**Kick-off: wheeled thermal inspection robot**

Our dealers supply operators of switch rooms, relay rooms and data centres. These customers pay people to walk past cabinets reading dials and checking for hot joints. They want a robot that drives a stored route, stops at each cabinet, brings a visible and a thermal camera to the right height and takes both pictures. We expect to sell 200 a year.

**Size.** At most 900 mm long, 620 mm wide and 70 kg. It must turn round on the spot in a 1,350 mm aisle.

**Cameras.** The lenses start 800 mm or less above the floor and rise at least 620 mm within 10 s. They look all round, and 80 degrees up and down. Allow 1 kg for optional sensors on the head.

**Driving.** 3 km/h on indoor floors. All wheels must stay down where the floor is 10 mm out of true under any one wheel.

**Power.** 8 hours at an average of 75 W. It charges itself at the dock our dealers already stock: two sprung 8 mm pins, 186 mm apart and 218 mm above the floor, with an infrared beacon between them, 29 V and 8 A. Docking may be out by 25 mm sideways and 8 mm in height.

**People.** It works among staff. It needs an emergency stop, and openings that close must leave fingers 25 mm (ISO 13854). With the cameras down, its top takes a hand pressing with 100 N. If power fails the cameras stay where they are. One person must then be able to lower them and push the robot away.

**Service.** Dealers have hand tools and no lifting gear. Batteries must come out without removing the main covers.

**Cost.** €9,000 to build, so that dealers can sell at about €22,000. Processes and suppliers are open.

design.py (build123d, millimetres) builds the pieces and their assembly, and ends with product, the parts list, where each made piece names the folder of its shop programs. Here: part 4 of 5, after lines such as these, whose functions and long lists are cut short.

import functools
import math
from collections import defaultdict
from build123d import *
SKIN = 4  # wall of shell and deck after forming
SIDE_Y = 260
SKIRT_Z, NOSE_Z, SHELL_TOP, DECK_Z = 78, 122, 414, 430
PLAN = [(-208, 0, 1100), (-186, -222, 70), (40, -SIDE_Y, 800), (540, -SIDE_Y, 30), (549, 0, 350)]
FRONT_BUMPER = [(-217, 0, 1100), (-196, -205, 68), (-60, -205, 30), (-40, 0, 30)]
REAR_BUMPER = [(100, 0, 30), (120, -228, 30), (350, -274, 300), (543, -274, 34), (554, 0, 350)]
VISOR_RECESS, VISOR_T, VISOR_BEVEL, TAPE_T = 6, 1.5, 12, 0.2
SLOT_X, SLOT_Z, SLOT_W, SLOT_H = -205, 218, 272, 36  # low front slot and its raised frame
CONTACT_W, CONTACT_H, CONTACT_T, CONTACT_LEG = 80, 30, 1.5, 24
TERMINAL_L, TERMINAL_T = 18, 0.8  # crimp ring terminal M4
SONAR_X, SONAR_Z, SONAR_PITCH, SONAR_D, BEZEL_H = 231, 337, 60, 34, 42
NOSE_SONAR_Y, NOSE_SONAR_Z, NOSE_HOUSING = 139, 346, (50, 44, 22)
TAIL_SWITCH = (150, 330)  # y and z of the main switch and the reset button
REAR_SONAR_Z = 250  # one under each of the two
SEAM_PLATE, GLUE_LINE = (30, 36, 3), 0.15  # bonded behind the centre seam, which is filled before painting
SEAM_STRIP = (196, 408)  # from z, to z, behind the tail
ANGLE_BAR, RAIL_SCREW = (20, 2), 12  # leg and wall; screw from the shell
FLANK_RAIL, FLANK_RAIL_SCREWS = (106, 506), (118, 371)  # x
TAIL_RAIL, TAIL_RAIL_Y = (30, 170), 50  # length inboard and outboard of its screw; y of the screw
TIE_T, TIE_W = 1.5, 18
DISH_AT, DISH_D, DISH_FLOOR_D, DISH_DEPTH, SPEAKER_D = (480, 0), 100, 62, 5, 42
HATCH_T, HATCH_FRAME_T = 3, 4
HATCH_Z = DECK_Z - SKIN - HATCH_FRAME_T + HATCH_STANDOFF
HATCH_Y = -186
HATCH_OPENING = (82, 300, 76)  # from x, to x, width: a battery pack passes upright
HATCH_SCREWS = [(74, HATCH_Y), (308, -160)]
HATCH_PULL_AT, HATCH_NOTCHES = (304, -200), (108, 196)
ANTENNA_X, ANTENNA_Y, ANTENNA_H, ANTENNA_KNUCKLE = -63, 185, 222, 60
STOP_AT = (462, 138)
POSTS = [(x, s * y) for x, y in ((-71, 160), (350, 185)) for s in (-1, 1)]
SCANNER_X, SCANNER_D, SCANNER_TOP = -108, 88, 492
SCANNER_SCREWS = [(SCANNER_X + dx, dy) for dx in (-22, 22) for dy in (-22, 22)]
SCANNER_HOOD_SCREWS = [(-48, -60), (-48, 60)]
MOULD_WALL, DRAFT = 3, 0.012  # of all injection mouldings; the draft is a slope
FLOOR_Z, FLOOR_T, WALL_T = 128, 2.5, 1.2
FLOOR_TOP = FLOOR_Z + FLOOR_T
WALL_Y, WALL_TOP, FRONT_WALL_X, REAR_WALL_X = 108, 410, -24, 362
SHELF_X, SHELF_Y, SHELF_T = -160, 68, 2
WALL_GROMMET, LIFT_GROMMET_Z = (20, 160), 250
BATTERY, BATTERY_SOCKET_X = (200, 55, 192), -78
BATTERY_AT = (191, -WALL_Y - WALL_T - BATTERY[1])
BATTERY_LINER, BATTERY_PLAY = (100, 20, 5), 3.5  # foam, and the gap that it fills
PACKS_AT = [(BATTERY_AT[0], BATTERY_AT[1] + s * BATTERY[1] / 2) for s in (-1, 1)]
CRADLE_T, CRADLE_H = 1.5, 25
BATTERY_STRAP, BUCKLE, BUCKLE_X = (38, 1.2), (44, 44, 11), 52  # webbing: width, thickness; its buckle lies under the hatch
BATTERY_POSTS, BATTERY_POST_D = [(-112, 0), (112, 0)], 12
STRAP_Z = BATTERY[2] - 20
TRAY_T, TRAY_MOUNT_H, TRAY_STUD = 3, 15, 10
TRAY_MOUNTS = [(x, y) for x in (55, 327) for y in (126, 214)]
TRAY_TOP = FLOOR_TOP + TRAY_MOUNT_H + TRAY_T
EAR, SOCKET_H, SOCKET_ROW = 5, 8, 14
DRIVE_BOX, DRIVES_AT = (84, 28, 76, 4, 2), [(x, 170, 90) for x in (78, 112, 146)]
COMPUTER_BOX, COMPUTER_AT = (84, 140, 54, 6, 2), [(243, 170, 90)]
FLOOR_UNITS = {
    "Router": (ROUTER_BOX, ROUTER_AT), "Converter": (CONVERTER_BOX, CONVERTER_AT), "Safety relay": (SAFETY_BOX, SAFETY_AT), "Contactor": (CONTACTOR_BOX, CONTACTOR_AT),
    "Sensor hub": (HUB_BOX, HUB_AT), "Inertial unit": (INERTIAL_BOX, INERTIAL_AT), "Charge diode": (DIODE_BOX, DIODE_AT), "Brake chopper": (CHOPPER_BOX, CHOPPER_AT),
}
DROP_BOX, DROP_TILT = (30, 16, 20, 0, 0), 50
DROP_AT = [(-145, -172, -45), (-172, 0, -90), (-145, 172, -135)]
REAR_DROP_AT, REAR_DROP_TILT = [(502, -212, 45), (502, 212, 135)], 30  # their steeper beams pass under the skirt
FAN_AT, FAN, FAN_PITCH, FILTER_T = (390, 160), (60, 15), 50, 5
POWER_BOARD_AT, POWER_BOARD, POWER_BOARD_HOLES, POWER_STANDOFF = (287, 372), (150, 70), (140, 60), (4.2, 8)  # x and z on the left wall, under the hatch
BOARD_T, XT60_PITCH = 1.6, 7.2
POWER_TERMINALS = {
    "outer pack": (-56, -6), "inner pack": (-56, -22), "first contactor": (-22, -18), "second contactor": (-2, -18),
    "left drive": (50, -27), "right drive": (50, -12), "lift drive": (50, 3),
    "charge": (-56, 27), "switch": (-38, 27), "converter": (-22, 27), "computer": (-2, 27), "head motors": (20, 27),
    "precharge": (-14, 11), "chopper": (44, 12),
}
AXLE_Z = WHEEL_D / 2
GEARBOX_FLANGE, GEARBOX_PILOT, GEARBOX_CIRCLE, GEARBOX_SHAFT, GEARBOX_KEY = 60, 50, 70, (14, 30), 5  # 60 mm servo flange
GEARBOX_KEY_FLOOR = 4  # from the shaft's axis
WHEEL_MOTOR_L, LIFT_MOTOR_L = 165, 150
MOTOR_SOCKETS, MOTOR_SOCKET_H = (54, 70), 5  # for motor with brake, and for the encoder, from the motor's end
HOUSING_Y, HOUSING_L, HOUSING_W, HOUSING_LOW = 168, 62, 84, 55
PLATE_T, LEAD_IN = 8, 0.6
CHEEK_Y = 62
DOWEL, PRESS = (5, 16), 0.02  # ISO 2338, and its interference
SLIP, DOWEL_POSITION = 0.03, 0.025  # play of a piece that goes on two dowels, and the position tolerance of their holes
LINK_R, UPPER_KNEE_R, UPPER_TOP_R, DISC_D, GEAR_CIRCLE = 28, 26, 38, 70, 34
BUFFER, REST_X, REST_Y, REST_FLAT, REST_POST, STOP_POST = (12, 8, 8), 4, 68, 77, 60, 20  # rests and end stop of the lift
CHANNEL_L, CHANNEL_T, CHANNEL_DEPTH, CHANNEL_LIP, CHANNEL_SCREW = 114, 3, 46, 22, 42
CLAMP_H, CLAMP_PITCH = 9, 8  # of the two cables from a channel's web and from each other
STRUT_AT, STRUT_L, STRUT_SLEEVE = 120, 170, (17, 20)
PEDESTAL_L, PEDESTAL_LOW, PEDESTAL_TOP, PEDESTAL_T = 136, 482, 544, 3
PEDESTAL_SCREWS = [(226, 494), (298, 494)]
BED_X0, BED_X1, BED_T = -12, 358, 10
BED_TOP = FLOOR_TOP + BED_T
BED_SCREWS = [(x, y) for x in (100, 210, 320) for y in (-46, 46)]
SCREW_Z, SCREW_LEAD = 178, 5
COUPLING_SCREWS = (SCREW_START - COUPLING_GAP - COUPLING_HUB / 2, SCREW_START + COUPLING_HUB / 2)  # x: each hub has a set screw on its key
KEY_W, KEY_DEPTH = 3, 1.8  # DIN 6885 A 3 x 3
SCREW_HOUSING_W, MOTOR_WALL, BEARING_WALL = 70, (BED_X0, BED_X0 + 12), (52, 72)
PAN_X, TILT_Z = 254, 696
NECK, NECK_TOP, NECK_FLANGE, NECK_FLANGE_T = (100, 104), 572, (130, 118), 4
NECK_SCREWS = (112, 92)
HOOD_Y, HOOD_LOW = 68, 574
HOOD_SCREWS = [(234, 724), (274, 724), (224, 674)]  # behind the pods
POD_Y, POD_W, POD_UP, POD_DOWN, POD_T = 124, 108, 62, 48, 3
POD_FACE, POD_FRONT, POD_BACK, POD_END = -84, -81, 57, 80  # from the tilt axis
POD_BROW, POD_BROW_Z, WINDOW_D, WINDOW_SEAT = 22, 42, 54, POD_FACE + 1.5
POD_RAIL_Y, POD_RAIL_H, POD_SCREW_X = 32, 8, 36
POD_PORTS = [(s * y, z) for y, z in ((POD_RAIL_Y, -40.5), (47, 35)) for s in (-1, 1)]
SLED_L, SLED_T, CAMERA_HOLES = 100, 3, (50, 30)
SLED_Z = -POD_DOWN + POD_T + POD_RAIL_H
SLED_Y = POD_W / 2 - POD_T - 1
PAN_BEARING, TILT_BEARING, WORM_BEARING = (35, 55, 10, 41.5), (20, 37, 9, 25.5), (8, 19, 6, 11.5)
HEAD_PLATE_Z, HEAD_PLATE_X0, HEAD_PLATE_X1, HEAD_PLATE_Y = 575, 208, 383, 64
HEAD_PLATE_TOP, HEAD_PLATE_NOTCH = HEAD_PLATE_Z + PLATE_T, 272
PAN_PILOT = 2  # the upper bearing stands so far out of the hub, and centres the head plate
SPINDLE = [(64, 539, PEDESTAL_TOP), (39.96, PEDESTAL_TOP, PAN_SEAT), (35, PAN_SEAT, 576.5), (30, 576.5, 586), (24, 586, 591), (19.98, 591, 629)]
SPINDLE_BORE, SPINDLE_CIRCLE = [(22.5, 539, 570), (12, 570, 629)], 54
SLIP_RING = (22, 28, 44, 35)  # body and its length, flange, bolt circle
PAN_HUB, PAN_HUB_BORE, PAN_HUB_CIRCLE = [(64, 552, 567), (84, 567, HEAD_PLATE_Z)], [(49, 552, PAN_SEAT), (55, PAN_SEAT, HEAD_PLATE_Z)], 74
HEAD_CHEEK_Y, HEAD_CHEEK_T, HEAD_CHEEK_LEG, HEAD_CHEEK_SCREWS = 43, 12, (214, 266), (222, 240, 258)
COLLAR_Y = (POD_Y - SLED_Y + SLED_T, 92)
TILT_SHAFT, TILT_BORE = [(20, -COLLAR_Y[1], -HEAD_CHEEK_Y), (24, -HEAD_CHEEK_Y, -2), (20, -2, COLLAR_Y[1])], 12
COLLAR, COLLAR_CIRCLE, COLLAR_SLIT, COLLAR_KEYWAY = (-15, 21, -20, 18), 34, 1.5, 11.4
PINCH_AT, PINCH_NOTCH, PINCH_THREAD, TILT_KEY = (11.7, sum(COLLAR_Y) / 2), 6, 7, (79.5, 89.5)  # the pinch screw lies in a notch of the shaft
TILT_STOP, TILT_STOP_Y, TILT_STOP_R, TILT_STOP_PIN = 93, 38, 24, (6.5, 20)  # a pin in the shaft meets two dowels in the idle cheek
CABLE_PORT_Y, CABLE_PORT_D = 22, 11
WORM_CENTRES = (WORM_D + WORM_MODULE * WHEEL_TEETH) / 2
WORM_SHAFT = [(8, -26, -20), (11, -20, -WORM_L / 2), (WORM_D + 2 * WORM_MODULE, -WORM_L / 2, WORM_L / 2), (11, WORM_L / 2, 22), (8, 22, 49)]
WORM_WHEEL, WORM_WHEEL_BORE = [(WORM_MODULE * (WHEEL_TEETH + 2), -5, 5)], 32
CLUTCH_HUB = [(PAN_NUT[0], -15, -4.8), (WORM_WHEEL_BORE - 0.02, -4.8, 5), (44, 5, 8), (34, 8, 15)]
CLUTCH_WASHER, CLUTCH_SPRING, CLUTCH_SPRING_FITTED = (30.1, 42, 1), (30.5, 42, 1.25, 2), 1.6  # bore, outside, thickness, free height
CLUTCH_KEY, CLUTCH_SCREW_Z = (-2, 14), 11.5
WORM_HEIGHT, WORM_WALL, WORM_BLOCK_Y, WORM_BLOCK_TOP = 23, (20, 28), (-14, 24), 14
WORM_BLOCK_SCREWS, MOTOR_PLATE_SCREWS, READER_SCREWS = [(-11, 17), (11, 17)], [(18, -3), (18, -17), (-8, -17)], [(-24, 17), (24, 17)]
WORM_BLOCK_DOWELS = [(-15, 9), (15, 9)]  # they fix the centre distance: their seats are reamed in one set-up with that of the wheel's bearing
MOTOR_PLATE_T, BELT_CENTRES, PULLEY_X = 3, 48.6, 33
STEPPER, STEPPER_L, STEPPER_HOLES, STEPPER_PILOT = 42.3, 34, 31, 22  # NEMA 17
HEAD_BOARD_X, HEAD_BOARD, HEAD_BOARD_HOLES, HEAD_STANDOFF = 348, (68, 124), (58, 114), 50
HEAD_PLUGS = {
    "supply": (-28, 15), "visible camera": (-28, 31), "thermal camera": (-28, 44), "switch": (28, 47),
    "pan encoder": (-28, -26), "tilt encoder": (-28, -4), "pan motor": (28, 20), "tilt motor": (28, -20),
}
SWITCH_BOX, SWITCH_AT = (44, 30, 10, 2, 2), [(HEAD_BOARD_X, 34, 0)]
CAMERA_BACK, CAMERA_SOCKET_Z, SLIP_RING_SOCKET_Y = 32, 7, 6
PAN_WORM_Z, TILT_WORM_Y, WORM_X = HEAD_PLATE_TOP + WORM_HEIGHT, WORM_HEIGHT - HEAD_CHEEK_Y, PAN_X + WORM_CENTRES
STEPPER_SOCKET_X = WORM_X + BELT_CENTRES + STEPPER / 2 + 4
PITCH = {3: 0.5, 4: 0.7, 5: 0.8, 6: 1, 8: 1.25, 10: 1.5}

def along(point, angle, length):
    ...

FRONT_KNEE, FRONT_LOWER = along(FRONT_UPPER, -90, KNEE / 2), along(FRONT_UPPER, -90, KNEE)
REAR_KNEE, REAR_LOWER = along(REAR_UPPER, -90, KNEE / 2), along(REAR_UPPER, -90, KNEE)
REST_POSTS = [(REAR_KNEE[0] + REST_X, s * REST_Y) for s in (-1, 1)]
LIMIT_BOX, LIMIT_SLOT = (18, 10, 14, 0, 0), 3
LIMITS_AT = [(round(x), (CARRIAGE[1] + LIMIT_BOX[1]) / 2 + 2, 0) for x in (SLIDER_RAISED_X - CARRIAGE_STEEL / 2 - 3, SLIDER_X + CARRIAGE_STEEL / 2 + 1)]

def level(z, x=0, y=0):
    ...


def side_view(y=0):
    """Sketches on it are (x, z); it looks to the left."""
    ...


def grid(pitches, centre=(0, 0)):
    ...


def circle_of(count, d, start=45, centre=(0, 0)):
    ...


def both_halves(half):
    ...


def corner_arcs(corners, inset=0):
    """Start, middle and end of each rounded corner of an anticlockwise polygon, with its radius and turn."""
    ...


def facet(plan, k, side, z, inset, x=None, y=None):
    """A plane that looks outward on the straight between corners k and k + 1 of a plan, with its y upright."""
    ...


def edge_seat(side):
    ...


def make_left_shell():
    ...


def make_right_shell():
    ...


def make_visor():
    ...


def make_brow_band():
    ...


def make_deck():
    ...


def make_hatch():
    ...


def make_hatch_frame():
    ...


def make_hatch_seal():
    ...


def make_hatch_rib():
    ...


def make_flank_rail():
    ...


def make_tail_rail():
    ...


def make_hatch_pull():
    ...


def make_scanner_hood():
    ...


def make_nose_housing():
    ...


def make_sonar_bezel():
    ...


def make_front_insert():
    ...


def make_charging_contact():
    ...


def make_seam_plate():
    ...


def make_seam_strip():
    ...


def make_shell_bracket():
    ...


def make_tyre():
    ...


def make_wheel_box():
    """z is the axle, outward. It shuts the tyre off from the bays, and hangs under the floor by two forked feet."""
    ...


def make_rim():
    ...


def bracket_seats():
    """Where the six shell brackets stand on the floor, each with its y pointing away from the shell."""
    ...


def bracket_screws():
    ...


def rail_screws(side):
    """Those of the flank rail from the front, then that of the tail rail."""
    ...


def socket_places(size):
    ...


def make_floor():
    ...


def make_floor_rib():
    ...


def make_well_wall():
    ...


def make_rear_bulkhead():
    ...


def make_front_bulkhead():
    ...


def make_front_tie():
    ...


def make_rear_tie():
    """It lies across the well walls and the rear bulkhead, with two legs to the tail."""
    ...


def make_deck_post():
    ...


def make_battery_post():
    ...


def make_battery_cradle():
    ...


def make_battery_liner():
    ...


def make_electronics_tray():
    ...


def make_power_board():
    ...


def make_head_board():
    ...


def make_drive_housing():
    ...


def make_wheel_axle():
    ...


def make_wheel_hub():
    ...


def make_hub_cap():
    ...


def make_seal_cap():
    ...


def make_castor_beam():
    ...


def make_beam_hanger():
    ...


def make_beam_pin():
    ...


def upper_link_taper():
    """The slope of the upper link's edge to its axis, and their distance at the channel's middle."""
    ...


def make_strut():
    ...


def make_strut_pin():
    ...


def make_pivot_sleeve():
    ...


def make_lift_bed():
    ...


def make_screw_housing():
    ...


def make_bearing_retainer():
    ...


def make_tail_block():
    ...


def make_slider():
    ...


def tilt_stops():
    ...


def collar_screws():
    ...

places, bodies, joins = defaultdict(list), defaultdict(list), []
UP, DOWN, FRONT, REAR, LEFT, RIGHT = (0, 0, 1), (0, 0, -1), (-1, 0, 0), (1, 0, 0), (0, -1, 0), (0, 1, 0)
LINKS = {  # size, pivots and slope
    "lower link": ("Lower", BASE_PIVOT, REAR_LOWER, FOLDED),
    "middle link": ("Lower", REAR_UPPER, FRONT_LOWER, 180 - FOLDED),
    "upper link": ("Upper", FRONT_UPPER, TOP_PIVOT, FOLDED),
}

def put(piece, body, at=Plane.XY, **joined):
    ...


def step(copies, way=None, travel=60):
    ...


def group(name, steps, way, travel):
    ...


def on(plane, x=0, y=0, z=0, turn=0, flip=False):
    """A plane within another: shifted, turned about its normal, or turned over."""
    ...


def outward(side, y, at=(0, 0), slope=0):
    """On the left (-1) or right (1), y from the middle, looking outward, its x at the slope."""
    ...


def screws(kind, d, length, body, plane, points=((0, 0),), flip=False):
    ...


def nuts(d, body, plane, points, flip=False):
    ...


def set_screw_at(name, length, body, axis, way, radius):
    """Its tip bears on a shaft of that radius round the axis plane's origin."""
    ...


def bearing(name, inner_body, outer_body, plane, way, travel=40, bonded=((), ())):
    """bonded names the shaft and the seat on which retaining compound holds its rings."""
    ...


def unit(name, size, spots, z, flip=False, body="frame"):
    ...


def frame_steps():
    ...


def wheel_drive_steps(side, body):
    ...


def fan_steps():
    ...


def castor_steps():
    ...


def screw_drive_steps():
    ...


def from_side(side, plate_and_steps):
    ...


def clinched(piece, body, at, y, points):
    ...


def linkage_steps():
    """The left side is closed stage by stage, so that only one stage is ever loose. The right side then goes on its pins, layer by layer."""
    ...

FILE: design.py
def lift_steps():
    motor = Plane((MOTOR_WALL[0], 0, SCREW_Z), RIGHT, REAR)
    hub_screw = set_screw_at("Set screw M4x6", 6, "lift screw", on(motor, z=COUPLING_SCREWS[0] - MOTOR_WALL[0]), Vector(UP), GEARBOX_KEY_FLOOR + GEARBOX_KEY)
    return [
        step([put("Standoff M4x60", "frame", level(FLOOR_TOP, *p)) for p in REST_POSTS], UP), nuts(4, "frame", level(FLOOR_Z), REST_POSTS, True),
        step([put("Lift buffer", "frame", level(FLOOR_TOP + REST_POST, *p)) for p in REST_POSTS], UP),
        *group("lift", screw_drive_steps() + linkage_steps(), UP, 320), screws("Cap", 8, 12, "frame", level(FLOOR_Z), BED_SCREWS, flip=True),
        step([put("Lift gearmotor", "frame", motor), put("Lift brake lever", "lift release", on(motor, turn=-90)), put("Lift gearmotor shaft", "lift screw", on(motor, turn=90))], FRONT),
        screws("Cap", 5, 20, "frame", on(motor, z=-8), circle_of(4, GEARBOX_CIRCLE), flip=True),
        {"put": hub_screw["put"], "path": [[0, 0, 80], [0, WALL_Y - 9, 0], [0, 0, 200]]},  # down the well beside the links
    ]


def board_steps(name, body, seat, pitches):
    return [step(put(name, body, seat), seat.z_dir, 100), screws("Cap", 3, 6, body, on(seat, z=BOARD_T), grid(pitches))]


def battery_steps():
    seat = level(FLOOR_TOP, *BATTERY_AT)
    walls = [Plane(on(seat, z=CRADLE_H / 2).origin, Vector(UP).cross(Vector(way)), way).offset(-half - BATTERY_PLAY) for way, half in ((FRONT, BATTERY[0] / 2), (REAR, BATTERY[0] / 2), (RIGHT, BATTERY[1]))]
    return [
        *[step(put("Battery liner", "frame", wall, glue="Battery cradle-1"), wall.z_dir, 20) for wall in walls],
        step([put("Battery post", "frame", on(seat, *p)) for p in BATTERY_POSTS], UP), screws("Cap", 4, 12, "frame", on(seat, z=-FLOOR_T), BATTERY_POSTS, flip=True),
        {"put": [put("Battery", "frame", level(FLOOR_TOP, *PACKS_AT[1]))], "path": [[0, -BATTERY[1], 0], [0, 0, 320]]},
        step(put("Battery", "frame", level(FLOOR_TOP, *PACKS_AT[0])), UP, 320),
        step(put("Battery strap", "frame", seat), UP), screws("Button", 4, 12, "frame", on(seat, z=STRAP_Z + BATTERY_STRAP[1]), BATTERY_POSTS),
    ]


def electric_steps():
    floor, under, shelf = level(FLOOR_TOP), level(FLOOR_Z), level(WALL_TOP - SHELF_T)
    return [
        step([put("Tray mount", "frame", on(floor, *p)) for p in TRAY_MOUNTS], UP), nuts(4, "frame", under, TRAY_MOUNTS, True),
        step(put("Electronics tray", "frame", level(TRAY_TOP - TRAY_T)), UP, 300), screws("Button", 4, 8, "frame", level(TRAY_TOP), TRAY_MOUNTS),
        *unit("Servo drive", DRIVE_BOX, DRIVES_AT, TRAY_TOP), *unit("Computer", COMPUTER_BOX, COMPUTER_AT, TRAY_TOP),
        *[entry for name, where in FLOOR_UNITS.items() for entry in unit(name, *where, FLOOR_TOP)],
        *unit("Drop sensor", DROP_BOX, DROP_AT, FLOOR_Z, flip=True), *unit("Rear drop sensor", DROP_BOX, REAR_DROP_AT, FLOOR_Z, flip=True),
        *board_steps("Power board", "frame", outward(-1, WALL_Y + POWER_STANDOFF[1], POWER_BOARD_AT), POWER_BOARD_HOLES), *battery_steps(),
        step([put("Deck post", "frame", on(floor, *p)) for p in POSTS], UP), screws("Cap", 4, 12, "frame", level(FLOOR_Z), POSTS, flip=True),
        step(put("Scanner", "frame", level(WALL_TOP, SCANNER_X)), UP), screws("Button", 4, 8, "frame", shelf, SCANNER_SCREWS, flip=True),
        step(put("Scanner hood", "frame"), UP, 100), screws("Button", 4, 12, "frame", level(WALL_TOP + MOULD_WALL), SCANNER_HOOD_SCREWS),
        nuts(4, "frame", shelf, SCANNER_HOOD_SCREWS, True),
    ]


def panel_steps(piece, seat, nut="Panel nut"):
    return [step(put(piece, "frame", seat), seat.z_dir), step(put(nut, "frame", on(seat, z=-SKIN, flip=True)), -seat.z_dir)]


def seam_seat(plan, end, z, inset):
    """Inside the nose (-1) or the tail (1), on the centre line, looking inward."""
    arc = corner_arcs(both_halves(plan), inset)[0 if end < 0 else len(plan) - 1]
    return Plane((arc[1].X - end * SEAM_PLATE[0] ** 2 / (8 * arc[3]), 0, z), (0, -end, 0), (-end, 0, 0))


def rail_seats(side):
    """The middles of the flank rail and the tail rail, with y pointing away from the shell and z down."""
    flank = facet(PLAN, 2, side, WALL_TOP + TIE_T + ANGLE_BAR[1], SKIN, x=sum(FLANK_RAIL) / 2)
    tail = on(facet(PLAN, 3, side, flank.origin.Z, SKIN, y=TAIL_RAIL_Y), side * (TAIL_RAIL[1] - TAIL_RAIL[0]) / 2)
    return [Plane(wall.origin, -wall.x_dir, DOWN) for wall in (flank, tail)]


def shell_steps():
    left = put("Left shell", "frame")
    halves = [left, put("Right shell", "frame", glue=left)]
    steps = [step(left), step(halves[1], RIGHT)]
    seats = [seam_seat(FRONT_BUMPER, -1, 146, SKIN), seam_seat(PLAN, -1, 264, SKIN), *[seam_seat(PLAN, -1, z, SKIN + VISOR_RECESS) for z in (325, 385)], seam_seat(REAR_BUMPER, 1, 104, SKIN)]
    steps += [step(put("Seam plate", "frame", seat, glue=halves), seat.z_dir) for seat in seats]
    steps.append(step(put("Seam strip", "frame", seam_seat(PLAN, 1, sum(SEAM_STRIP) / 2, SKIN), glue=halves), FRONT))
    steps += [step(put("Shell bracket", "frame", seat, glue=halves[seat.origin.Y > 0]), seat.y_dir) for seat in bracket_seats()]
    visor, slot = put("Visor", "frame", glue=halves), level(SLOT_Z, SLOT_X)
    steps += [step(visor, FRONT, 300), step(put("Brow band", "frame", glue=halves), UP)]
    insert = put("Front insert", "frame", slot, glue=halves)
    dock = [step(insert), step(put("Dock sensor", "frame", Plane((SLOT_X + CONTACT_LEG - 1, 0, SLOT_Z), LEFT, FRONT), glue=insert), FRONT)]
    for s, half in zip((-1, 1), halves):
        nose, flank = facet(PLAN, 0, s, NOSE_SONAR_Z, VISOR_RECESS - 2 * TAPE_T - VISOR_T, y=NOSE_SONAR_Y), outward(s, SIDE_Y - SKIN, (SONAR_X, SONAR_Z))
        housing, bezel = put("Nose housing", "frame", nose, glue=visor), put("Sonar bezel", "frame", flank, glue=half)
        steps += [step(housing, nose.z_dir), step(put("Front sonar", "frame", nose, glue=housing), nose.z_dir), step(bezel, (0, -s, 0))]
        steps.append(step([put("Side sonar", "frame", on(flank, k * SONAR_PITCH / 2, z=SKIN - 2), glue=bezel) for k in (-1, 1)], (0, s, 0)))
        steps += panel_steps("Main switch" if s < 0 else "Reset button", facet(PLAN, 3, s, TAIL_SWITCH[1], 0, y=TAIL_SWITCH[0]))
        steps += panel_steps("Rear sonar", facet(PLAN, 3, s, REAR_SONAR_Z, 0, y=TAIL_SWITCH[0]))
        steps.append(step(put("Safety edge", "frame", edge_seat(s), glue=half), REAR))
        steps += [step(put(piece, "frame", seat, glue=half), UP) for piece, seat in zip(("Flank rail", "Tail rail"), rail_seats(s))]
        edge, fixing = SLOT_W / 2 - 3, (SLOT_X + CONTACT_LEG - 7, SLOT_Z)
        dock.append(step(put("Threaded insert", "frame", outward(s, edge - CONTACT_T, fixing), press=insert), (0, s, 0), 12))
        dock.append(step(put("Charging contact", "frame", Plane((SLOT_X + 1 - CONTACT_T, s * edge, SLOT_Z), (0, s, 0), FRONT)), FRONT))
        dock += [step(put("Ring terminal", "frame", outward(s, edge, fixing)), (0, s, 0)), screws("Button", 4, 12, "frame", outward(s, edge + TERMINAL_T, fixing))]
    steps += group("charging insert", dock, REAR, 80)
    return [
        *group("shell", steps, UP, 480), screws("Button", 5, 8, "frame", level(FLOOR_Z), bracket_screws(), flip=True),
        screws("Button", 5, 8, "frame", level(WALL_TOP + TIE_T + ANGLE_BAR[1]), rail_screws(-1) + rail_screws(1)), step(put("Rim seal", "frame", glue=halves), UP, 120),
    ]


def deck_steps():
    """Packs and fuses are reached through the hatch. For other service the lift is raised, by hand if it is dead, and the deck is lifted off its four posts and unplugged."""
    deck, top = put("Deck", "frame"), level(DECK_Z)
    under, lid = level(DECK_Z - SKIN - HATCH_FRAME_T), level(HATCH_Z)
    frame = put("Hatch frame", "frame", under, glue=deck)
    stop = panel_steps("Stop button", on(top, *STOP_AT))
    stop[0]["put"].append(put("Stop head", "stop head", on(top, *STOP_AT)))
    steps = [
        step(deck), *stop,
        *group("hatch frame", [step(frame), step([put("Hatch standoff", "frame", on(under, *p), press=frame) for p in HATCH_SCREWS], DOWN, 15)], DOWN, 60),
        step(put("Speaker", "frame", on(top, *DISH_AT, -DISH_DEPTH - SKIN), glue=deck), DOWN),
        *[entry for s in (-1, 1) for entry in panel_steps("Antenna", on(top, ANTENNA_X, s * ANTENNA_Y), "Antenna nut")],
    ]
    hatch = put("Hatch", "frame", lid)
    rib = put("Hatch rib", "frame", on(lid, sum(HATCH_OPENING[:2]) / 2, HATCH_Y - ANGLE_BAR[0] / 2, turn=180, flip=True), glue=hatch)
    return [
        *group("deck", steps, UP, 200), screws("Sunk", 4, 12, "frame", top, POSTS),
        step(put("Hatch seal", "frame", top, glue=deck), UP),
        *group("hatch", [step(hatch), step(rib, DOWN)], UP, 60), screws("Sunk", 3, 12, "frame", on(lid, z=HATCH_T), HATCH_SCREWS),
        step(put("Hatch pull", "frame", on(lid, *HATCH_PULL_AT, HATCH_T), glue=hatch), UP),
    ]


def worm_wheel_steps(body, module, shaft, ring_first=False):
    """The clutch is set on the bench, and its nut gets threadlocker. The encoder ring sits on the shaft, so a slip loses no position."""
    seat = on(module, 0, -WORM_CENTRES, turn=-90)
    way, washer_z = -seat.z_dir if ring_first else seat.z_dir, WORM_WHEEL[0][1] - CLUTCH_WASHER[2]
    spring = on(seat, z=washer_z - CLUTCH_SPRING_FITTED)
    stack = {"Worm wheel": on(seat, turn=180), "Clutch washer": on(seat, z=washer_z), "Clutch spring": spring, "Clutch nut": on(spring, flip=True)}
    clutch = [step(put("Clutch hub", body, seat)), *[step(put(piece, body, at), -seat.z_dir, 30) for piece, at in stack.items()]]
    wheel = [
        step(put("Clutch key", body, seat), seat.x_dir, 10), *group(body + " clutch", clutch, way, 110),
        set_screw_at("Set screw M4x6", 6, body, on(seat, z=CLUTCH_SCREW_Z), seat.x_dir, TILT_BEARING[0] / 2 - KEY_DEPTH + KEY_W),
    ]
    ring = [step(put("Encoder ring", body, on(seat, z=CLUTCH_HUB[-1][2]), glue=shaft), way, 110)]
    return ring + wheel if ring_first else wheel + ring


def worm_drive_steps(name, module, carrier):
    """Stepper, belt and worm in their block. The module's x is the worm's axis, its z the wheel's."""
    axis = Plane(module.origin, module.y_dir, module.x_dir)
    worm_body, rotor, out = name + " worm", name + " rotor", module.x_dir
    face, motor = on(axis, z=WORM_WALL[1] + MOTOR_PLATE_T), on(axis, BELT_CENTRES, z=WORM_WALL[1])
    housing, worm = put("Worm block", "head", module), put("Worm", worm_body, on(axis, turn=90))
    steps = [
        step(housing), bearing("Worm bearing", worm_body, "head", on(axis, z=WORM_SHAFT[0][1]), out, 60, (worm, housing)), step(worm, out),
        bearing("Worm bearing", worm_body, "head", on(axis, z=WORM_SHAFT[-1][1]), out, 40, (worm, housing)),  # bonded under a light preload: no end play
        step(put("Motor plate", "head", on(axis, z=WORM_WALL[1])), out), screws("Cap", 3, 10, "head", face, MOTOR_PLATE_SCREWS),
        step([put("Stepper", "head", motor), put("Stepper shaft", rotor, motor)], -out), screws("Cap", 3, 6, "head", face, grid((STEPPER_HOLES, STEPPER_HOLES), (BELT_CENTRES, 0))),
    ]
    for piece, body, x, radius in (("Large pulley", worm_body, 0, 4), ("Small pulley", rotor, BELT_CENTRES, 2)):
        steps += [step(put(piece, body, on(axis, x, z=PULLEY_X)), out), set_screw_at("Set screw M3x4", 4, body, on(axis, x, z=PULLEY_X + 3.5), axis.y_dir, radius)]
    steps.append({"put": [put("Timing belt", "head", on(axis, z=PULLEY_X + 8.5))], "in_place": "wound"})
    return [
        *group(name + " drive", steps, module.y_dir, 130),
        step([put("Dowel 5x16", "head", on(module, *p, PLATE_T - WORM_HEIGHT - DOWEL[1]), press=carrier) for p in WORM_BLOCK_DOWELS], module.z_dir, 50),
        screws("Cap", 4, 16, "head", on(module, z=PLATE_T - WORM_HEIGHT), WORM_BLOCK_SCREWS),
        step(put("Encoder reader", "head", on(module, z=WORM_BLOCK_TOP)), module.z_dir, 30), screws("Cap", 3, 8, "head", on(module, z=WORM_BLOCK_TOP + 2), READER_SCREWS),
    ]

def pod_steps(side, name, camera_name):
    """A pod goes on the keyed shaft as a unit. Its pinch screw and its plugs are reached with the back off."""
    pod, out, axis = level(TILT_Z, PAN_X, side * POD_Y), (0, side, 0), outward(side, 0, (PAN_X, TILT_Z), 180)
    tube = put(name + " pod tube", "pods", pod)
    front = put("Pod front", "pods", pod, glue=tube)
    window = put(camera_name + " window", "pods", Plane(pod.from_local_coords((WINDOW_SEAT, 0, 0)), RIGHT, REAR), glue=front)
    steps = [
        step(put("Camera sled", "pods", on(pod, turn=90 - 90 * side))), step(put("Tilt collar", "pods", on(axis, z=COLLAR_Y[0]), clamp="Tilt shaft-1"), out),
        screws("Sunk", 3, 12, "pods", on(axis, z=POD_Y - SLED_Y), collar_screws(), flip=True),
        step(put(camera_name + " camera", "pods", pod), UP), screws("Cap", 3, 8, "pods", on(pod, z=SLED_Z), grid(CAMERA_HOLES), flip=True),
        *group(name + " pod case", [step(front), step(window, REAR), step(tube, REAR)], FRONT, 160),
        screws("Sunk", 3, 16, "pods", on(pod, z=-POD_DOWN), grid((2 * POD_SCREW_X, 2 * POD_RAIL_Y)), flip=True),
        step(put("Felt ring", "pods", on(axis, z=HOOD_Y), glue=tube), (0, -side, 0)),
    ]
    return [
        step(put("Pod spacer", "pods", axis), out), step(put("Tilt key", "pods", axis), FRONT, 10),
        *group(name + " pod", steps, out, 60), screws("Cap", 5, 30, "pods", Plane(axis.from_local_coords((COLLAR[0], *PINCH_AT)), RIGHT, REAR)),
        step(put("Pod back", "pods", pod), REAR), screws("Cap", 3, 30, "pods", Plane(pod.from_local_coords((POD_END, 0, 0)), RIGHT, REAR), POD_PORTS),
    ]


def head_steps():
    pan, tilt = level(0, PAN_X), outward(-1, 0, (PAN_X, TILT_Z))
    pan_module = Plane((PAN_X + WORM_CENTRES, 0, HEAD_PLATE_TOP + WORM_HEIGHT), LEFT, UP)
    tilt_module = Plane((PAN_X + WORM_CENTRES, WORM_HEIGHT - HEAD_CHEEK_Y, TILT_Z), UP, RIGHT)
    spindle, shaft = put("Pan spindle", "pedestal", pan), put("Tilt shaft", "pods", tilt)

    def cheek(piece, s):
        plate = put(piece, "head", side_view(s * HEAD_CHEEK_Y))
        steps = [step(plate), bearing("Tilt bearing", "pods", "head", outward(s, HEAD_CHEEK_Y, (PAN_X, TILT_Z)), (0, -s, 0))]
        if s > 0:
            steps.append(step([put("Dowel 5x16", "head", outward(s, HEAD_CHEEK_Y - DOWEL[1] / 2, p), press=plate) for p in tilt_stops()], LEFT, 20))
        feet = [(x, HEAD_PLATE_Z + PLATE_T / 2) for x in HEAD_CHEEK_SCREWS]
        return [*from_side(s, (plate, steps)), screws("Sunk", 4, 20, "head", side_view(s * (HEAD_CHEEK_Y + HEAD_CHEEK_T)), feet, flip=s > 0)]

    steps = [
        *clinched("Pedestal", "pedestal", pan, CHEEK_Y - PEDESTAL_T, PEDESTAL_SCREWS),
        step(put("Neck", "pedestal", pan), UP), screws("Cap", 5, 14, "pedestal", on(pan, z=PEDESTAL_TOP - PEDESTAL_T), grid(NECK_SCREWS), flip=True),
        nuts(5, "pedestal", on(pan, z=PEDESTAL_TOP + NECK_FLANGE_T), grid(NECK_SCREWS)),
        step(spindle, DOWN, 160), screws("Cap", 4, 10, "pedestal", on(pan, z=SPINDLE[0][1]), circle_of(4, SPINDLE_CIRCLE), flip=True),
        step(put("Slip ring", "pedestal", on(pan, z=SPINDLE[0][1])), DOWN, 100),  # its rotor turns with the head
        screws("Cap", 3, 8, "pedestal", on(pan, z=SPINDLE[0][1] - 2.5), circle_of(3, SLIP_RING[3], 0), flip=True),
        step(put("Pan hub", "head", pan), UP, 90),
        *[bearing("Pan bearing", "pedestal", "head", on(pan, z=SPINDLE[2][1] + k * PAN_BEARING[2]), UP, 90) for k in (0, 1)],
        step(put("Pan lock nut", "pedestal", on(pan, z=HEAD_PLATE_Z + PAN_PILOT)), UP),  # with threadlocker
        step(put("Head plate", "head"), UP), screws("Sunk", 4, 16, "head", on(pan, z=HEAD_PLATE_TOP), circle_of(4, PAN_HUB_CIRCLE)),
        *worm_wheel_steps("pedestal", pan_module, spindle), *worm_drive_steps("pan", pan_module, "Head plate-1"),
        *unit("Ethernet switch", SWITCH_BOX, SWITCH_AT, HEAD_PLATE_TOP, body="head"),
        step([put("Standoff M3x50", "head", level(HEAD_PLATE_TOP, *p)) for p in grid(HEAD_BOARD_HOLES, (HEAD_BOARD_X, 0))], UP, 20),
        *board_steps("Head board", "head", level(HEAD_PLATE_TOP + HEAD_STANDOFF, HEAD_BOARD_X), HEAD_BOARD_HOLES),
        *cheek("Drive cheek", -1),
    ]
    stop_pin = put("Dowel 5x20", "pods", Plane((PAN_X - TILT_STOP_PIN[0], TILT_STOP_Y, TILT_Z), RIGHT, FRONT), press=shaft)
    port_bush = put("Port bush", "pods", Plane((PAN_X - TILT_SHAFT[1][0] / 2, CABLE_PORT_Y, TILT_Z), RIGHT, FRONT), glue=shaft)
    on_shaft = [step(shaft), step([stop_pin, port_bush], FRONT, 20), *worm_wheel_steps("pods", tilt_module, shaft, True), step(put("Tilt sleeve", "pods", on(tilt, z=HEAD_CHEEK_Y, flip=True)), LEFT)]
    steps += [*group("tilt shaft", on_shaft, RIGHT, 60), *worm_drive_steps("tilt", tilt_module, "Drive cheek-1"), *cheek("Idle cheek", 1)]
    steps += [step(put("Head seal", "head", on(level(HEAD_PLATE_Z + PLATE_T / 2), flip=s < 0), glue="Head plate-1"), (0, s, 0)) for s in (-1, 1)]
    steps += [step(put("Head hood", "head"), LEFT, 140), step(put("Head cover", "head"), RIGHT)]
    steps += [screws("Sunk", 4, 20, "head", side_view(s * HOOD_Y), HOOD_SCREWS, flip=s > 0) for s in (-1, 1)]
    steps += pod_steps(-1, "Left", "Visible") + pod_steps(1, "Right", "Thermal")
    return [*group("head", steps, UP, 100), *[screws("Button", 5, 14, "pedestal", side_view(s * (CHEEK_Y + PLATE_T)), PEDESTAL_SCREWS, flip=s > 0) for s in (-1, 1)]]


def robot_steps():
    drives = wheel_drive_steps(-1, "left wheel") + wheel_drive_steps(1, "right wheel")
    return frame_steps() + drives + fan_steps() + castor_steps() + lift_steps() + electric_steps() + shell_steps() + deck_steps() + head_steps()


def copies(piece, shape):
    return [place * shape for place in places[piece]]


# ---- Cables. A socket is its place and the way that it faces.
BEND = 3.3  # radius of the bends, in diameters


def spot(body, place, *way):
    return [body, *[[round(v, 3) for v in vector] for vector in (place, *way)]]


def laid(d, body, start, corners, end):
    """Straight runs and round bends. The cable leaves each socket straight, until it is abreast of the nearest corner."""
    (a, out), (b, back) = [map(Vector, socket) for socket in (start, end)]
    corners = [Vector(c) for c in corners]
    line = [a, a + out * (corners[0] - a).dot(out), *corners, b + back * (corners[-1] - b).dot(back), b]
    line = [a] + [q for p, q in zip(line, line[1:]) if (q - p).length > 0.01]
    way = [spot(body, a, out)]
    for before, corner, after in zip(line, line[1:], line[2:]):
        come, go = (corner - before).normalized(), (after - corner).normalized()
        half = math.radians(come.get_angle(go)) / 2
        if half > 0.01:
            reach, bulge = BEND * d * math.tan(half), BEND * d * (1 / math.cos(half) - 1)
            way += [spot(body, corner - come * reach, come), spot(body, corner + (go - come).normalized() * bulge, (come + go).normalized()), spot(body, corner + go * reach, go)]
    return [*way, spot(body, b, -back)]


def cable(d, finish, start, end, *corners, body="frame", onward=()):
    return {"d": d, "finish": finish + " rubber", "through": [*laid(d, body, start, corners, end), *onward]}


def sockets(size, spots, z=FLOOR_TOP):
    """For each of the boxed units, its sockets."""
    return [[(on(level(z), x, y, turn=turn).from_local_coords((*p, size[2] + SOCKET_H)), UP) for p in socket_places(size)] for x, y, turn in spots]


def terminal(name, shift=0):
    x, z = POWER_TERMINALS[name]
    return (POWER_BOARD_AT[0] + x + shift, -WALL_Y - POWER_STANDOFF[1] - BOARD_T, POWER_BOARD_AT[1] + z), LEFT


def head_plug(name):
    x, y = HEAD_PLUGS[name]
    return (HEAD_BOARD_X + x, y, HEAD_PLATE_TOP + HEAD_STANDOFF + BOARD_T), UP


def behind(plane):
    return plane.origin, -plane.z_dir


def through_lift(side):
    """From the bulkhead to the slip ring: under the lips and through the clamp of each link, with a loop at each knee and at the top."""
    y = side * CLAMP_PITCH / 2

    def link(body, top=LINK_R):
        _, start, _, slope = LINKS[body]
        places = [along(along(start, slope, STRUT_AT + u), slope + 90, v) for u, v in ((-60, -2), (0, top - CHANNEL_T - CLAMP_H), (60, -2))]
        return [spot(body, (x, y, z)) for x, z in places]

    def loop(body, centre, *places):
        return [spot(body, (centre[0] + u, y + across, centre[1] + v)) for u, across, v in places]

    return [
        *link("lower link"), *loop("rear knee", REAR_KNEE, (-6, 0, -48), (26, 0, 0), (-6, 0, 48)),
        *link("middle link"), *loop("front knee", FRONT_KNEE, (24, -32, -19), (-8, -4, 0), (18, 24, 18)),
        *link("upper link", upper_link_taper()[1]), *loop("pedestal", (PAN_X, 0), (-14, -20, 452), (24, -30, 472), (36, -5, 488), (8, 10, 502)),
        spot("pedestal", (PAN_X, side * SLIP_RING_SOCKET_Y, SPINDLE[0][1] - 2.5 - SOCKET_H), UP),
    ]


def camera_cable(finish, start, side, row, *corners):
    """Through a slack loop into the tilt shaft, out of its end, and round to the back of the camera."""
    y, shift, plug_z = CABLE_PORT_Y + 1.7 * side, 1.7 * row, TILT_Z + row * CAMERA_SOCKET_Z
    z, lane, turn_x = TILT_Z + shift, side * (COLLAR_Y[1] + 4), PAN_X + POD_BACK + 6
    in_pod = [(PAN_X, y, z), (PAN_X, lane, z), (turn_x, lane, plug_z)]
    plug = (PAN_X + CAMERA_BACK + SOCKET_H, side * POD_Y, plug_z), REAR
    onward = [spot("head", (196 - shift, y, TILT_Z - 20), UP), *laid(3, "pods", ((PAN_X - 18, y, z), REAR), in_pod, plug)]
    return cable(3, finish, start, ((216, y, TILT_Z - 40 - shift), REAR), *corners, body="head", onward=onward)


def harness():
    left, right, lift = sockets(DRIVE_BOX, DRIVES_AT, TRAY_TOP)
    [computer], [switch] = sockets(COMPUTER_BOX, COMPUTER_AT, TRAY_TOP), sockets(SWITCH_BOX, SWITCH_AT, HEAD_PLATE_TOP)
    [router], [converter], [safety], (first, second), [hub], [inertial], [diode], [chopper] = (sockets(*where) for where in FLOOR_UNITS.values())
    outer_pack, inner_pack = [((x + BATTERY_SOCKET_X, y, FLOOR_TOP + BATTERY[2] + SOCKET_H), UP) for x, y in PACKS_AT]
    main_switch, reset = [behind(facet(PLAN, 3, s, TAIL_SWITCH[1], 42, y=TAIL_SWITCH[0])) for s in (-1, 1)]
    plus, minus = [((SLOT_X + CONTACT_LEG - 7 + TERMINAL_L, s * SLOT_W / 2, SLOT_Z), REAR) for s in (-1, 1)]
    reach, pole = GEARBOX_FLANGE / 2 + MOTOR_SOCKET_H, XT60_PITCH / 2
    left_motor, right_motor = [[((-reach, s * (HOUSING_Y - WHEEL_MOTOR_L + u), AXLE_Z), FRONT) for u in MOTOR_SOCKETS] for s in (-1, 1)]
    lift_motor = [((BED_X0 - LIFT_MOTOR_L + u, reach, SCREW_Z), RIGHT) for u in MOTOR_SOCKETS]
    raised, folded = [((x, y + LIMIT_BOX[1] / 2, BED_TOP + 8), RIGHT) for x, y, _ in LIMITS_AT]
    drop_seats = [on(level(FLOOR_Z), x, y, turn=turn, flip=True) for x, y, turn in DROP_AT + REAR_DROP_AT]
    drops = [(seat.from_local_coords((0, -DROP_BOX[1] / 2, 12)), -seat.y_dir) for seat in drop_seats]
    nose_sonars = [behind(facet(PLAN, 0, s, NOSE_SONAR_Z, VISOR_RECESS - 2 * TAPE_T - VISOR_T, y=NOSE_SONAR_Y)) for s in (-1, 1)]
    side_sonars = [((SONAR_X + k * SONAR_PITCH / 2, s * (SIDE_Y - 24), SONAR_Z), (0, -s, 0)) for s in (-1, 1) for k in (-1, 1)]
    antennas = [((ANTENNA_X, s * ANTENNA_Y, DECK_Z - 12), DOWN) for s in (-1, 1)]
    well = [((FRONT_WALL_X, s * CLAMP_PITCH / 2, LIFT_GROMMET_Z), FRONT) for s in (-1, 1)]
    slip_ring = [((PAN_X, 2.1 * s, SPINDLE[0][1] + SLIP_RING[1] + 2), UP) for s in (-1, 1)]
    fan, stop, dock = ((*FAN_AT, FLOOR_TOP + FAN[1]), UP), ((*STOP_AT, DECK_Z - 42), DOWN), ((SLOT_X + CONTACT_LEG - 1, 0, SLOT_Z), REAR)
    scanner, field = [((SCANNER_X, y, WALL_TOP - 8), DOWN) for y in (3, -4)]
    speaker = (*DISH_AT, DECK_Z - DISH_DEPTH - SKIN - 20), DOWN
    edges = [behind(edge_seat(s)) for s in (-1, 1)]
    rear_sonars = [behind(facet(PLAN, 3, s, REAR_SONAR_Z, 20, y=TAIL_SWITCH[0])) for s in (-1, 1)]
    return [
        # Battery and drive rail
        cable(10, "red", outer_pack, terminal("outer pack"), (165, -191, 367)),
        cable(10, "red", inner_pack, terminal("inner pack"), (157, -154, 367), (192, -164, 362)),
        cable(6, "red", terminal("first contactor", -pole), first[2], (321, -160, 388), (348, -170, 388)),
        cable(6, "red", terminal("first contactor", pole), first[1], (292, -155, 367), (366, -176, 367), (396, -205, 200)),
        cable(6, "red", terminal("second contactor", -pole), second[1], (313, -150, 416), (359, -153, 265)),
        cable(6, "red", terminal("second contactor", pole), second[0], (315, -150, 348), (342, -129, 334)),
        cable(9, "red", terminal("left drive"), left[0], (398, -160, 346), (389, 137, 318)),
        cable(9, "red", terminal("right drive"), right[0], (406, -160, 354), (403, 118, 296)),
        cable(9, "red", terminal("lift drive"), lift[0], (421, -160, 368), (421, 120, 287)),
        cable(6, "red", terminal("chopper"), chopper[0], (318, -138, 348), (424, -95, 184)),
        cable(9, "orange", left[1], left_motor[0], (-60, 135, 280), (-78, -58, 280), (-78, -58, 150)),
        cable(9, "orange", right[3], right_motor[0], (-71, 109, 265), (-72, 68, 137)),
        cable(9, "orange", lift[5], lift_motor[0], (-121, 180, 265)),
        cable(5, "green", left[3], left_motor[1], (-49, 136, 252), (-70, -28, 217), (-71, -64, 119)),
        cable(5, "green", right[5], right_motor[1], (-72, 136, 254), (-80, 72, 141)),
        cable(5, "green", lift[7], lift_motor[1], (23, 202, 252)),
        cable(5, "red", terminal("head motors"), well[0], (220, -147, 382), (-43, -126, 356), (-44, -58, 297), onward=through_lift(-1)),
        # Charge and control rails
        cable(4, "red", plus, diode[0], (-162, -136, 218)),
        cable(4, "red", diode[1], terminal("charge", -2.5), (114, -157, 398)),
        cable(4, "black", minus, terminal("charge", 2.5), (-99, -132, 383), (204, -161, 407)),
        cable(4, "red", terminal("switch"), main_switch, (478, -152, 372)),
        cable(4, "red", terminal("converter"), converter[0], (298, -144, 408), (345, -137, 379), (408, -82, 262)),
        cable(5, "red", terminal("computer"), computer[0], (308, -135, 405), (377, -127, 374), (416, -126, 351), (376, 114, 228)),
        cable(4, "red", converter[3], safety[11], (463, -127, 242)),
        cable(4, "red", converter[2], router[1], (452, 93, 192)),
        cable(3, "red", converter[1], fan, (413, 106, 204)),
        # Stop circuit and limits
        cable(4, "yellow", safety[10], stop, (462, 138, 289)),
        cable(3, "yellow", safety[8], reset, (470, 132, 329)),
        cable(4, "yellow", safety[1], first[0], (409, -210, 245)),
        cable(4, "yellow", safety[3], second[2], (435, -159, 245)),
        cable(3, "yellow", safety[6], computer[2], (449, -91, 270), (399, 153, 270)),
        cable(3, "yellow", safety[5], terminal("precharge"), (449, -191, 332), (332, -148, 404)),
        cable(3, "yellow", safety[0], edges[0], (488, -202, 239), (538, -126, 154)),
        cable(3, "yellow", safety[2], edges[1], (489, -134, 239), (539, 100, 155)),
        cable(3, "yellow", safety[7], field, (453, -155, 239), (366, -124, 317), (-26, -121, 392)),
        cable(3, "yellow", safety[9], lift[2], (447, -108, 239), (377, 111, 244)),
        cable(3, "yellow", lift[3], right[6], (118, 179, 243)),
        cable(3, "yellow", raised, lift[1], (130, 53, 149), (130, 76, 149), (50, 76, 149), (23, 95, 149), (23, 121, 179), (106, 127, 246)),
        cable(3, "yellow", folded, right[1], (102, 85, 152), (23, 105, 153), (23, 125, 172), (70, 127, 247)),
        cable(3, "yellow", right[2], left[2], (103, 166, 245)),
        # Data
        cable(3, "green", computer[11], lift[6], (173, 202, 245)),
        cable(3, "green", lift[4], right[4], (136, 188, 245)),
        cable(3, "green", right[7], left[7], (88, 201, 246)),
        cable(5, "blue", router[5], computer[10], (465, 202, 230)),
        cable(5, "blue", router[2], scanner, (-16, 138, 313)),
        cable(5, "blue", router[3], well[1], (-3, 162, 260), (-44, 153, 260), onward=through_lift(1)),
        cable(3, "black", router[0], antennas[0], (392, -109, 384), (355, -125, 386), (67, -152, 405)),
        cable(3, "black", router[4], antennas[1], (54, 189, 393)),
        # Sensors
        cable(4, "grey", computer[1], hub[9], (195, 145, 236), (-129, 146, 236)),
        cable(3, "grey", computer[4], speaker, (358, 125, 255)),
        cable(3, "grey", computer[9], side_sonars[2], (201, 229, 337)),
        cable(3, "grey", computer[8], side_sonars[3], (261, 232, 337)),
        cable(3, "grey", computer[7], rear_sonars[0], (365, 135, 222), (507, -127, 264)),
        cable(3, "grey", computer[6], rear_sonars[1], (513, 152, 221)),
        cable(3, "grey", computer[3], drops[3], (316, 130, 223), (382, 108, 223), (476, 25, 192), (510, -11, 120), (510, -175, 116)),
        cable(3, "grey", computer[5], drops[4], (363, 127, 223), (491, 68, 166), (540, 103, 130), (509, 78, 91), (508, 177, 107)),
        cable(3, "grey", hub[0], side_sonars[0], (-82, -165, 167), (95, -226, 274)),
        cable(3, "grey", hub[1], side_sonars[1], (-66, -193, 174), (110, -228, 288), (198, -226, 339)),
        cable(3, "grey", hub[2], inertial[0], (-76, -125, 169)),
        cable(3, "grey", hub[3], nose_sonars[0], (-152, -121, 339)),
        cable(3, "grey", hub[5], nose_sonars[1], (-145, 123, 346)),
        cable(3, "grey", hub[7], dock, (-169, -44, 181)),
        cable(3, "grey", hub[6], drops[0], (-92, -71, 169), (-84, -71, 131), (-83, -77, 98)),
        cable(3, "grey", hub[8], drops[1], (-113, -67, 169), (-86, -61, 167), (-85, -58, 116), (-152, -30, 116)),
        cable(3, "grey", hub[4], drops[2], (-169, -42, 169), (-169, 42, 168), (-90, 55, 141), (-85, 67, 124), (-115, 116, 116)),
        # Head
        cable(4, "red", slip_ring[0], head_plug("supply"), (293, 8, 657), body="head"),
        cable(4, "blue", slip_ring[1], switch[0], (278, 11, 636), (321, 23, 629), body="head"),
        cable(2, "red", head_plug("switch"), switch[3], (390, 44, 650), (388, 41, 631), body="head"),
        cable(3, "orange", head_plug("pan motor"), ((STEPPER_SOCKET_X, 2, PAN_WORM_Z), REAR), (387, 2, 654), body="head"),
        cable(3, "orange", head_plug("tilt motor"), ((STEPPER_SOCKET_X, TILT_WORM_Y, TILT_Z - 2), REAR), (376, -20, 694), body="head"),
        cable(2, "grey", head_plug("pan encoder"), ((WORM_X - 2, 0, PAN_WORM_Z + WORM_BLOCK_TOP + 8), UP), (320, -26, 650), body="head"),
        cable(2, "grey", head_plug("tilt encoder"), ((WORM_X - 2, TILT_WORM_Y + WORM_BLOCK_TOP + 8, TILT_Z), RIGHT), (302, 8, 686), (284, 13, 696), body="head"),
        camera_cable("red", head_plug("visible camera"), -1, -1, (274, 45, 658)),
        camera_cable("red", head_plug("thermal camera"), 1, -1, (273, 39, 670)),
        camera_cable("blue", switch[2], -1, 1, (324, 21, 621), (297, 21, 630)),
        camera_cable("blue", switch[1], 1, 1, (267, 29, 626)),
    ]


def made(name, material, finish):
    return {name: {"folder": name.lower().replace(" ", "_"), "material": material, "finish": finish}}


def bought(what, material, finish, grams, threads=()):
    return {"bought": what, "material": material, "finish": finish, "grams": grams, **({"threads": threads} if threads else {})}


def male(d, z0, z1, pitch=None):
    return [{"male": True, "d": d, "pitch": pitch or PITCH[d], "from": [0, 0, z0], "to": [0, 0, z1]}]


def female(d, points, z0, z1, pitch=None):
    return [{"male": False, "d": d, "pitch": pitch or PITCH[d], "from": [x, y, z0], "to": [x, y, z1]} for x, y in points]


def cross_thread(d, r0, r1, z):
    return [{"male": False, "d": d, "pitch": PITCH[d], "from": [0, r0, z], "to": [0, r1, z]}]


def hinge(body, parent, at, axis=LEFT, name=None, **more):
    """at is (x, y, z), or (x, z) on the centre line."""
    return {"name": name or body, "type": "hinge", "on": parent, "moves": body, "at": list(at) if len(at) == 3 else [at[0], 0, at[1]], "axis": list(axis), **more}


def dowel_holes(points):
    return {"features": [{"at": list(point), "size": "H7", "position": DOWEL_POSITION} for point in points]}


def beside(pivot, y):
    return [pivot[0], y, pivot[1]]


ALUMINIUM, ALUMINIUM_SHEET, STEEL, SHAFT_STEEL, STAINLESS = "aluminium 6061-T6", "aluminium 5052-H32", "mild steel S235", "steel C45", "stainless steel 303"
ALLOY_STEEL, BUSH_STRIP = "alloy steel 42CrMo4", "mild steel strip with sintered bronze and PTFE lining"
WHITE, SILVER, BLACK, WHITE_PLASTIC, BLACK_PLASTIC = "#f4f4f4 paint", "#cfd0d2 paint", "#1c1c1e paint", "#f4f4f4 plastic", "#1c1c1e plastic"
BARE, BRIGHT, ZINC = "aluminium", "steel", "zinc steel"
MADE = {
    **made("Left shell", "ABS", WHITE),
    **made("Right shell", "ABS", WHITE),
    **made("Seam plate", "ABS", WHITE_PLASTIC),
    **made("Seam strip", "ABS", WHITE_PLASTIC),
    **made("Shell bracket", ALUMINIUM, BARE),
    **made("Flank rail", "aluminium 6063-T6", BARE),
    **made("Tail rail", "aluminium 6063-T6", BARE),
    **made("Visor", "PC", "#1c1c1e plastic"),
    **made("Brow band", "ABS", WHITE_PLASTIC),
    **made("Deck", "ABS", "#2e2f31 plastic"),
    **made("Hatch", ALUMINIUM_SHEET, "#2e2f31 paint"),
    **made("Hatch frame", ALUMINIUM_SHEET, BARE),
    **made("Hatch seal", "foam", "black rubber"),
    **made("Hatch rib", "aluminium 6063-T6", BARE),
    **made("Hatch pull", "PA12", BLACK_PLASTIC),
    **made("Scanner hood", "ABS", SILVER),
    **made("Nose housing", "ABS", BLACK_PLASTIC),
    **made("Sonar bezel", "PA12", WHITE),
    **made("Front insert", "PA12", BLACK_PLASTIC),
    **made("Charging contact", "brass C260", "brass"),
    **made("Floor", STEEL, BLACK),
    **made("Floor rib", STEEL, BLACK),
    **made("Front bulkhead", STEEL, BLACK),
    **made("Well wall", STEEL, BLACK),
    **made("Rear bulkhead", STEEL, BLACK),
    **made("Front tie", STEEL, BLACK),
    **made("Rear tie", STEEL, BLACK),
    **made("Deck post", ALUMINIUM, BARE),
    **made("Battery cradle", STEEL, BLACK),
    **made("Battery post", ALUMINIUM, BARE),
    **made("Battery liner", "foam", "black rubber"),
    **made("Electronics tray", ALUMINIUM_SHEET, BARE),
    **made("Power board", "FR4", "green"),
    **made("Head board", "FR4", "green"),
    **made("Drive housing", ALUMINIUM, BARE),
    **made("Wheel axle", ALLOY_STEEL, BRIGHT),
    **made("Wheel hub", SHAFT_STEEL, ZINC),
    **made("Hub cap", STAINLESS, "stainless steel"),
    **made("Seal cap", ALUMINIUM, BARE),
    **made("Rim", ALUMINIUM, BLACK),
    **made("Tyre", "rubber NR", "black rubber"),
    **made("Wheel box", "ABS", BLACK_PLASTIC),
    **made("Castor beam", "structural steel S355", BLACK),
    **made("Beam hanger", ALUMINIUM, BARE),
    **made("Beam pin", SHAFT_STEEL, BRIGHT),
    **made("Lift bed", ALUMINIUM, BARE),
    **made("Screw housing", ALUMINIUM, BARE),
    **made("Bearing retainer", STEEL, ZINC),
    **made("Tail block", ALUMINIUM, BARE),
    **made("Slider", ALUMINIUM, BARE),
    **made("Strut", ALUMINIUM, BARE),
    **made("Strut pin", ALLOY_STEEL, BRIGHT),
    **made("Pivot sleeve", ALLOY_STEEL, BRIGHT),
    **made("Strut sleeve", ALUMINIUM, BARE),
    **made("Base cheek", ALUMINIUM, BARE),
    **made("Right base cheek", ALUMINIUM, BARE),
    **made("Rear knee cheek", ALUMINIUM, BARE),
    **made("Front knee cheek", ALUMINIUM, BARE),
    **made("Top cheek", ALUMINIUM, SILVER),
    **made("Knee web", ALUMINIUM, BARE),
    **made("Knee cover", ALUMINIUM_SHEET, WHITE),
    **made("Lower rod", ALUMINIUM, BARE),
    **made("Upper rod", ALUMINIUM, BARE),
    **made("Levelling spring", "spring steel", BRIGHT),
    **made("Rod pin", SHAFT_STEEL, BRIGHT),
    **made("Link axle", SHAFT_STEEL, BRIGHT),
    **made("Lower link plate", ALUMINIUM, BARE),
    **made("Upper link plate", ALUMINIUM, BARE),
    **made("Right upper link plate", ALUMINIUM, BARE),
    **made("Lower channel", ALUMINIUM_SHEET, BARE),
    **made("Upper channel", ALUMINIUM_SHEET, BARE),
    **made("Knee gear", ALLOY_STEEL, BRIGHT),
    **made("Knee guard", "PA12", WHITE_PLASTIC),
    **made("Pivot disc", ALUMINIUM, BARE),
    **made("Pedestal", ALUMINIUM_SHEET, "#8c8d90 paint"),
    **made("Neck", ALUMINIUM, SILVER),
    **made("Pan spindle", SHAFT_STEEL, BRIGHT),
    **made("Pan hub", ALUMINIUM, BARE),
    **made("Head plate", ALUMINIUM, BARE),
    **made("Head seal", "foam", "black rubber"),
    **made("Drive cheek", ALUMINIUM, BARE),
    **made("Idle cheek", ALUMINIUM, BARE),
    **made("Head hood", "ASA", WHITE_PLASTIC),
    **made("Head cover", "ASA", WHITE_PLASTIC),
    **made("Worm block", ALUMINIUM, BARE),
    **made("Motor plate", ALUMINIUM_SHEET, BARE),
    **made("Worm", SHAFT_STEEL, BRIGHT),
    **made("Worm wheel", "phosphor bronze", "bronze"),
    **made("Clutch hub", SHAFT_STEEL, BRIGHT),
    **made("Tilt shaft", SHAFT_STEEL, BRIGHT),
    **made("Tilt sleeve", ALUMINIUM, BARE),
    **made("Tilt collar", ALUMINIUM, BARE),
    **made("Pod spacer", ALUMINIUM, BARE),
    **made("Camera sled", ALUMINIUM_SHEET, BARE),
    **made("Left pod tube", "aluminium 6063-T6", WHITE),
    **made("Right pod tube", "aluminium 6063-T6", WHITE),
    **made("Pod front", "ASA", WHITE_PLASTIC),
    **made("Pod back", "ASA", WHITE_PLASTIC),
}
WHEEL_MOTOR = "brushless servo 24 V 200 W 3000 rpm with spring brake, latching hand release, 2500-line encoder and planetary gearbox 25:1, flange 60"
LIFT_MOTOR = "brushless servo 24 V 200 W 3000 rpm with spring brake, self-returning hand release, multi-turn encoder and planetary gearbox 7:1, flange 60"
HEAD_MOTOR = "hybrid stepper 42 x 34 with plug socket, 1.3 A, 0.26 N m"
LIFT_SCREW = "ball screw 16 x 5 with flanged nut and machined ends"
GUIDE = "wide profile rail MGW15 with one carriage"
CASTOR = "apparatus castor 75 x 25 with riveted axle, swivelling, 60 kg"
STOP = "one-piece emergency stop switch 22 mm with latching mushroom 40, 2 NC"
CAMERA_THREADS = female(3, grid(CAMERA_HOLES), SLED_Z + SLED_T, SLED_Z + SLED_T + 6)

if __name__ == "__main__":
    order = robot_steps()
    assembly = Compound(children=[
        *copies("Left shell", make_left_shell()),  # Left shell
        *copies("Right shell", make_right_shell()),  # Right shell
        *copies("Seam plate", make_seam_plate()),  # Seam plate
        *copies("Seam strip", make_seam_strip()),  # Seam strip
        *copies("Shell bracket", make_shell_bracket()),  # Shell bracket
        *copies("Flank rail", make_flank_rail()),  # Flank rail
        *copies("Tail rail", make_tail_rail()),  # Tail rail
        *copies("Visor", make_visor()),  # Visor
        *copies("Brow band", make_brow_band()),  # Brow band
        *copies("Deck", make_deck()),  # Deck
        *copies("Hatch", make_hatch()),  # Hatch
        *copies("Hatch frame", make_hatch_frame()),  # Hatch frame
        *copies("Hatch seal", make_hatch_seal()),  # Hatch seal
        *copies("Hatch rib", make_hatch_rib()),  # Hatch rib
        *copies("Hatch pull", make_hatch_pull()),  # Hatch pull
        *copies("Scanner hood", make_scanner_hood()),  # Scanner hood
        *copies("Nose housing", make_nose_housing()),  # Nose housing
        *copies("Sonar bezel", make_sonar_bezel()),  # Sonar bezel
        *copies("Front insert", make_front_insert()),  # Front insert
        *copies("Charging contact", make_charging_contact()),  # Charging contact
        *copies("Floor", make_floor()),  # Floor
        *copies("Floor rib", make_floor_rib()),  # Floor rib
        *copies("Front bulkhead", make_front_bulkhead()),  # Front bulkhead
        *copies("Well wall", make_well_wall()),  # Well wall
        *copies("Rear bulkhead", make_rear_bulkhead()),  # Rear bulkhead
        *copies("Front tie", make_front_tie()),  # Front tie
        *copies("Rear tie", make_rear_tie()),  # Rear tie
        *copies("Deck post", make_deck_post()),  # Deck post
        *copies("Battery cradle", make_battery_cradle()),  # Battery cradle
        *copies("Battery post", make_battery_post()),  # Battery post

        *copies("Battery liner", make_battery_liner()),  # Battery liner
        *copies("Electronics tray", make_electronics_tray()),  # Electronics tray
        *copies("Power board", make_power_board()),  # Power board
        *copies("Head board", make_head_board()),  # Head board
        *copies("Drive housing", make_drive_housing()),  # Drive housing
        *copies("Wheel axle", make_wheel_axle()),  # Wheel axle
        *copies("Wheel hub", make_wheel_hub()),  # Wheel hub
        *copies("Hub cap", make_hub_cap()),  # Hub cap
        *copies("Seal cap", make_seal_cap()),  # Seal cap
        *copies("Rim", make_rim()),  # Rim
        *copies("Tyre", make_tyre()),  # Tyre
        *copies("Wheel box", make_wheel_box()),  # Wheel box
        *copies("Castor beam", make_castor_beam()),  # Castor beam
        *copies("Beam hanger", make_beam_hanger()),  # Beam hanger
        *copies("Beam pin", make_beam_pin()),  # Beam pin
        *copies("Lift bed", make_lift_bed()),  # Lift bed
        *copies("Screw housing", make_screw_housing()),  # Screw housing
        *copies("Bearing retainer", make_bearing_retainer()),  # Bearing retainer
        *copies("Tail block", make_tail_block()),  # Tail block
        *copies("Slider", make_slider()),  # Slider
        *copies("Strut", make_strut()),  # Strut
        *copies("Strut pin", make_strut_pin()),  # Strut pin
        *copies("Pivot sleeve", make_pivot_sleeve()),  # Pivot sleeve
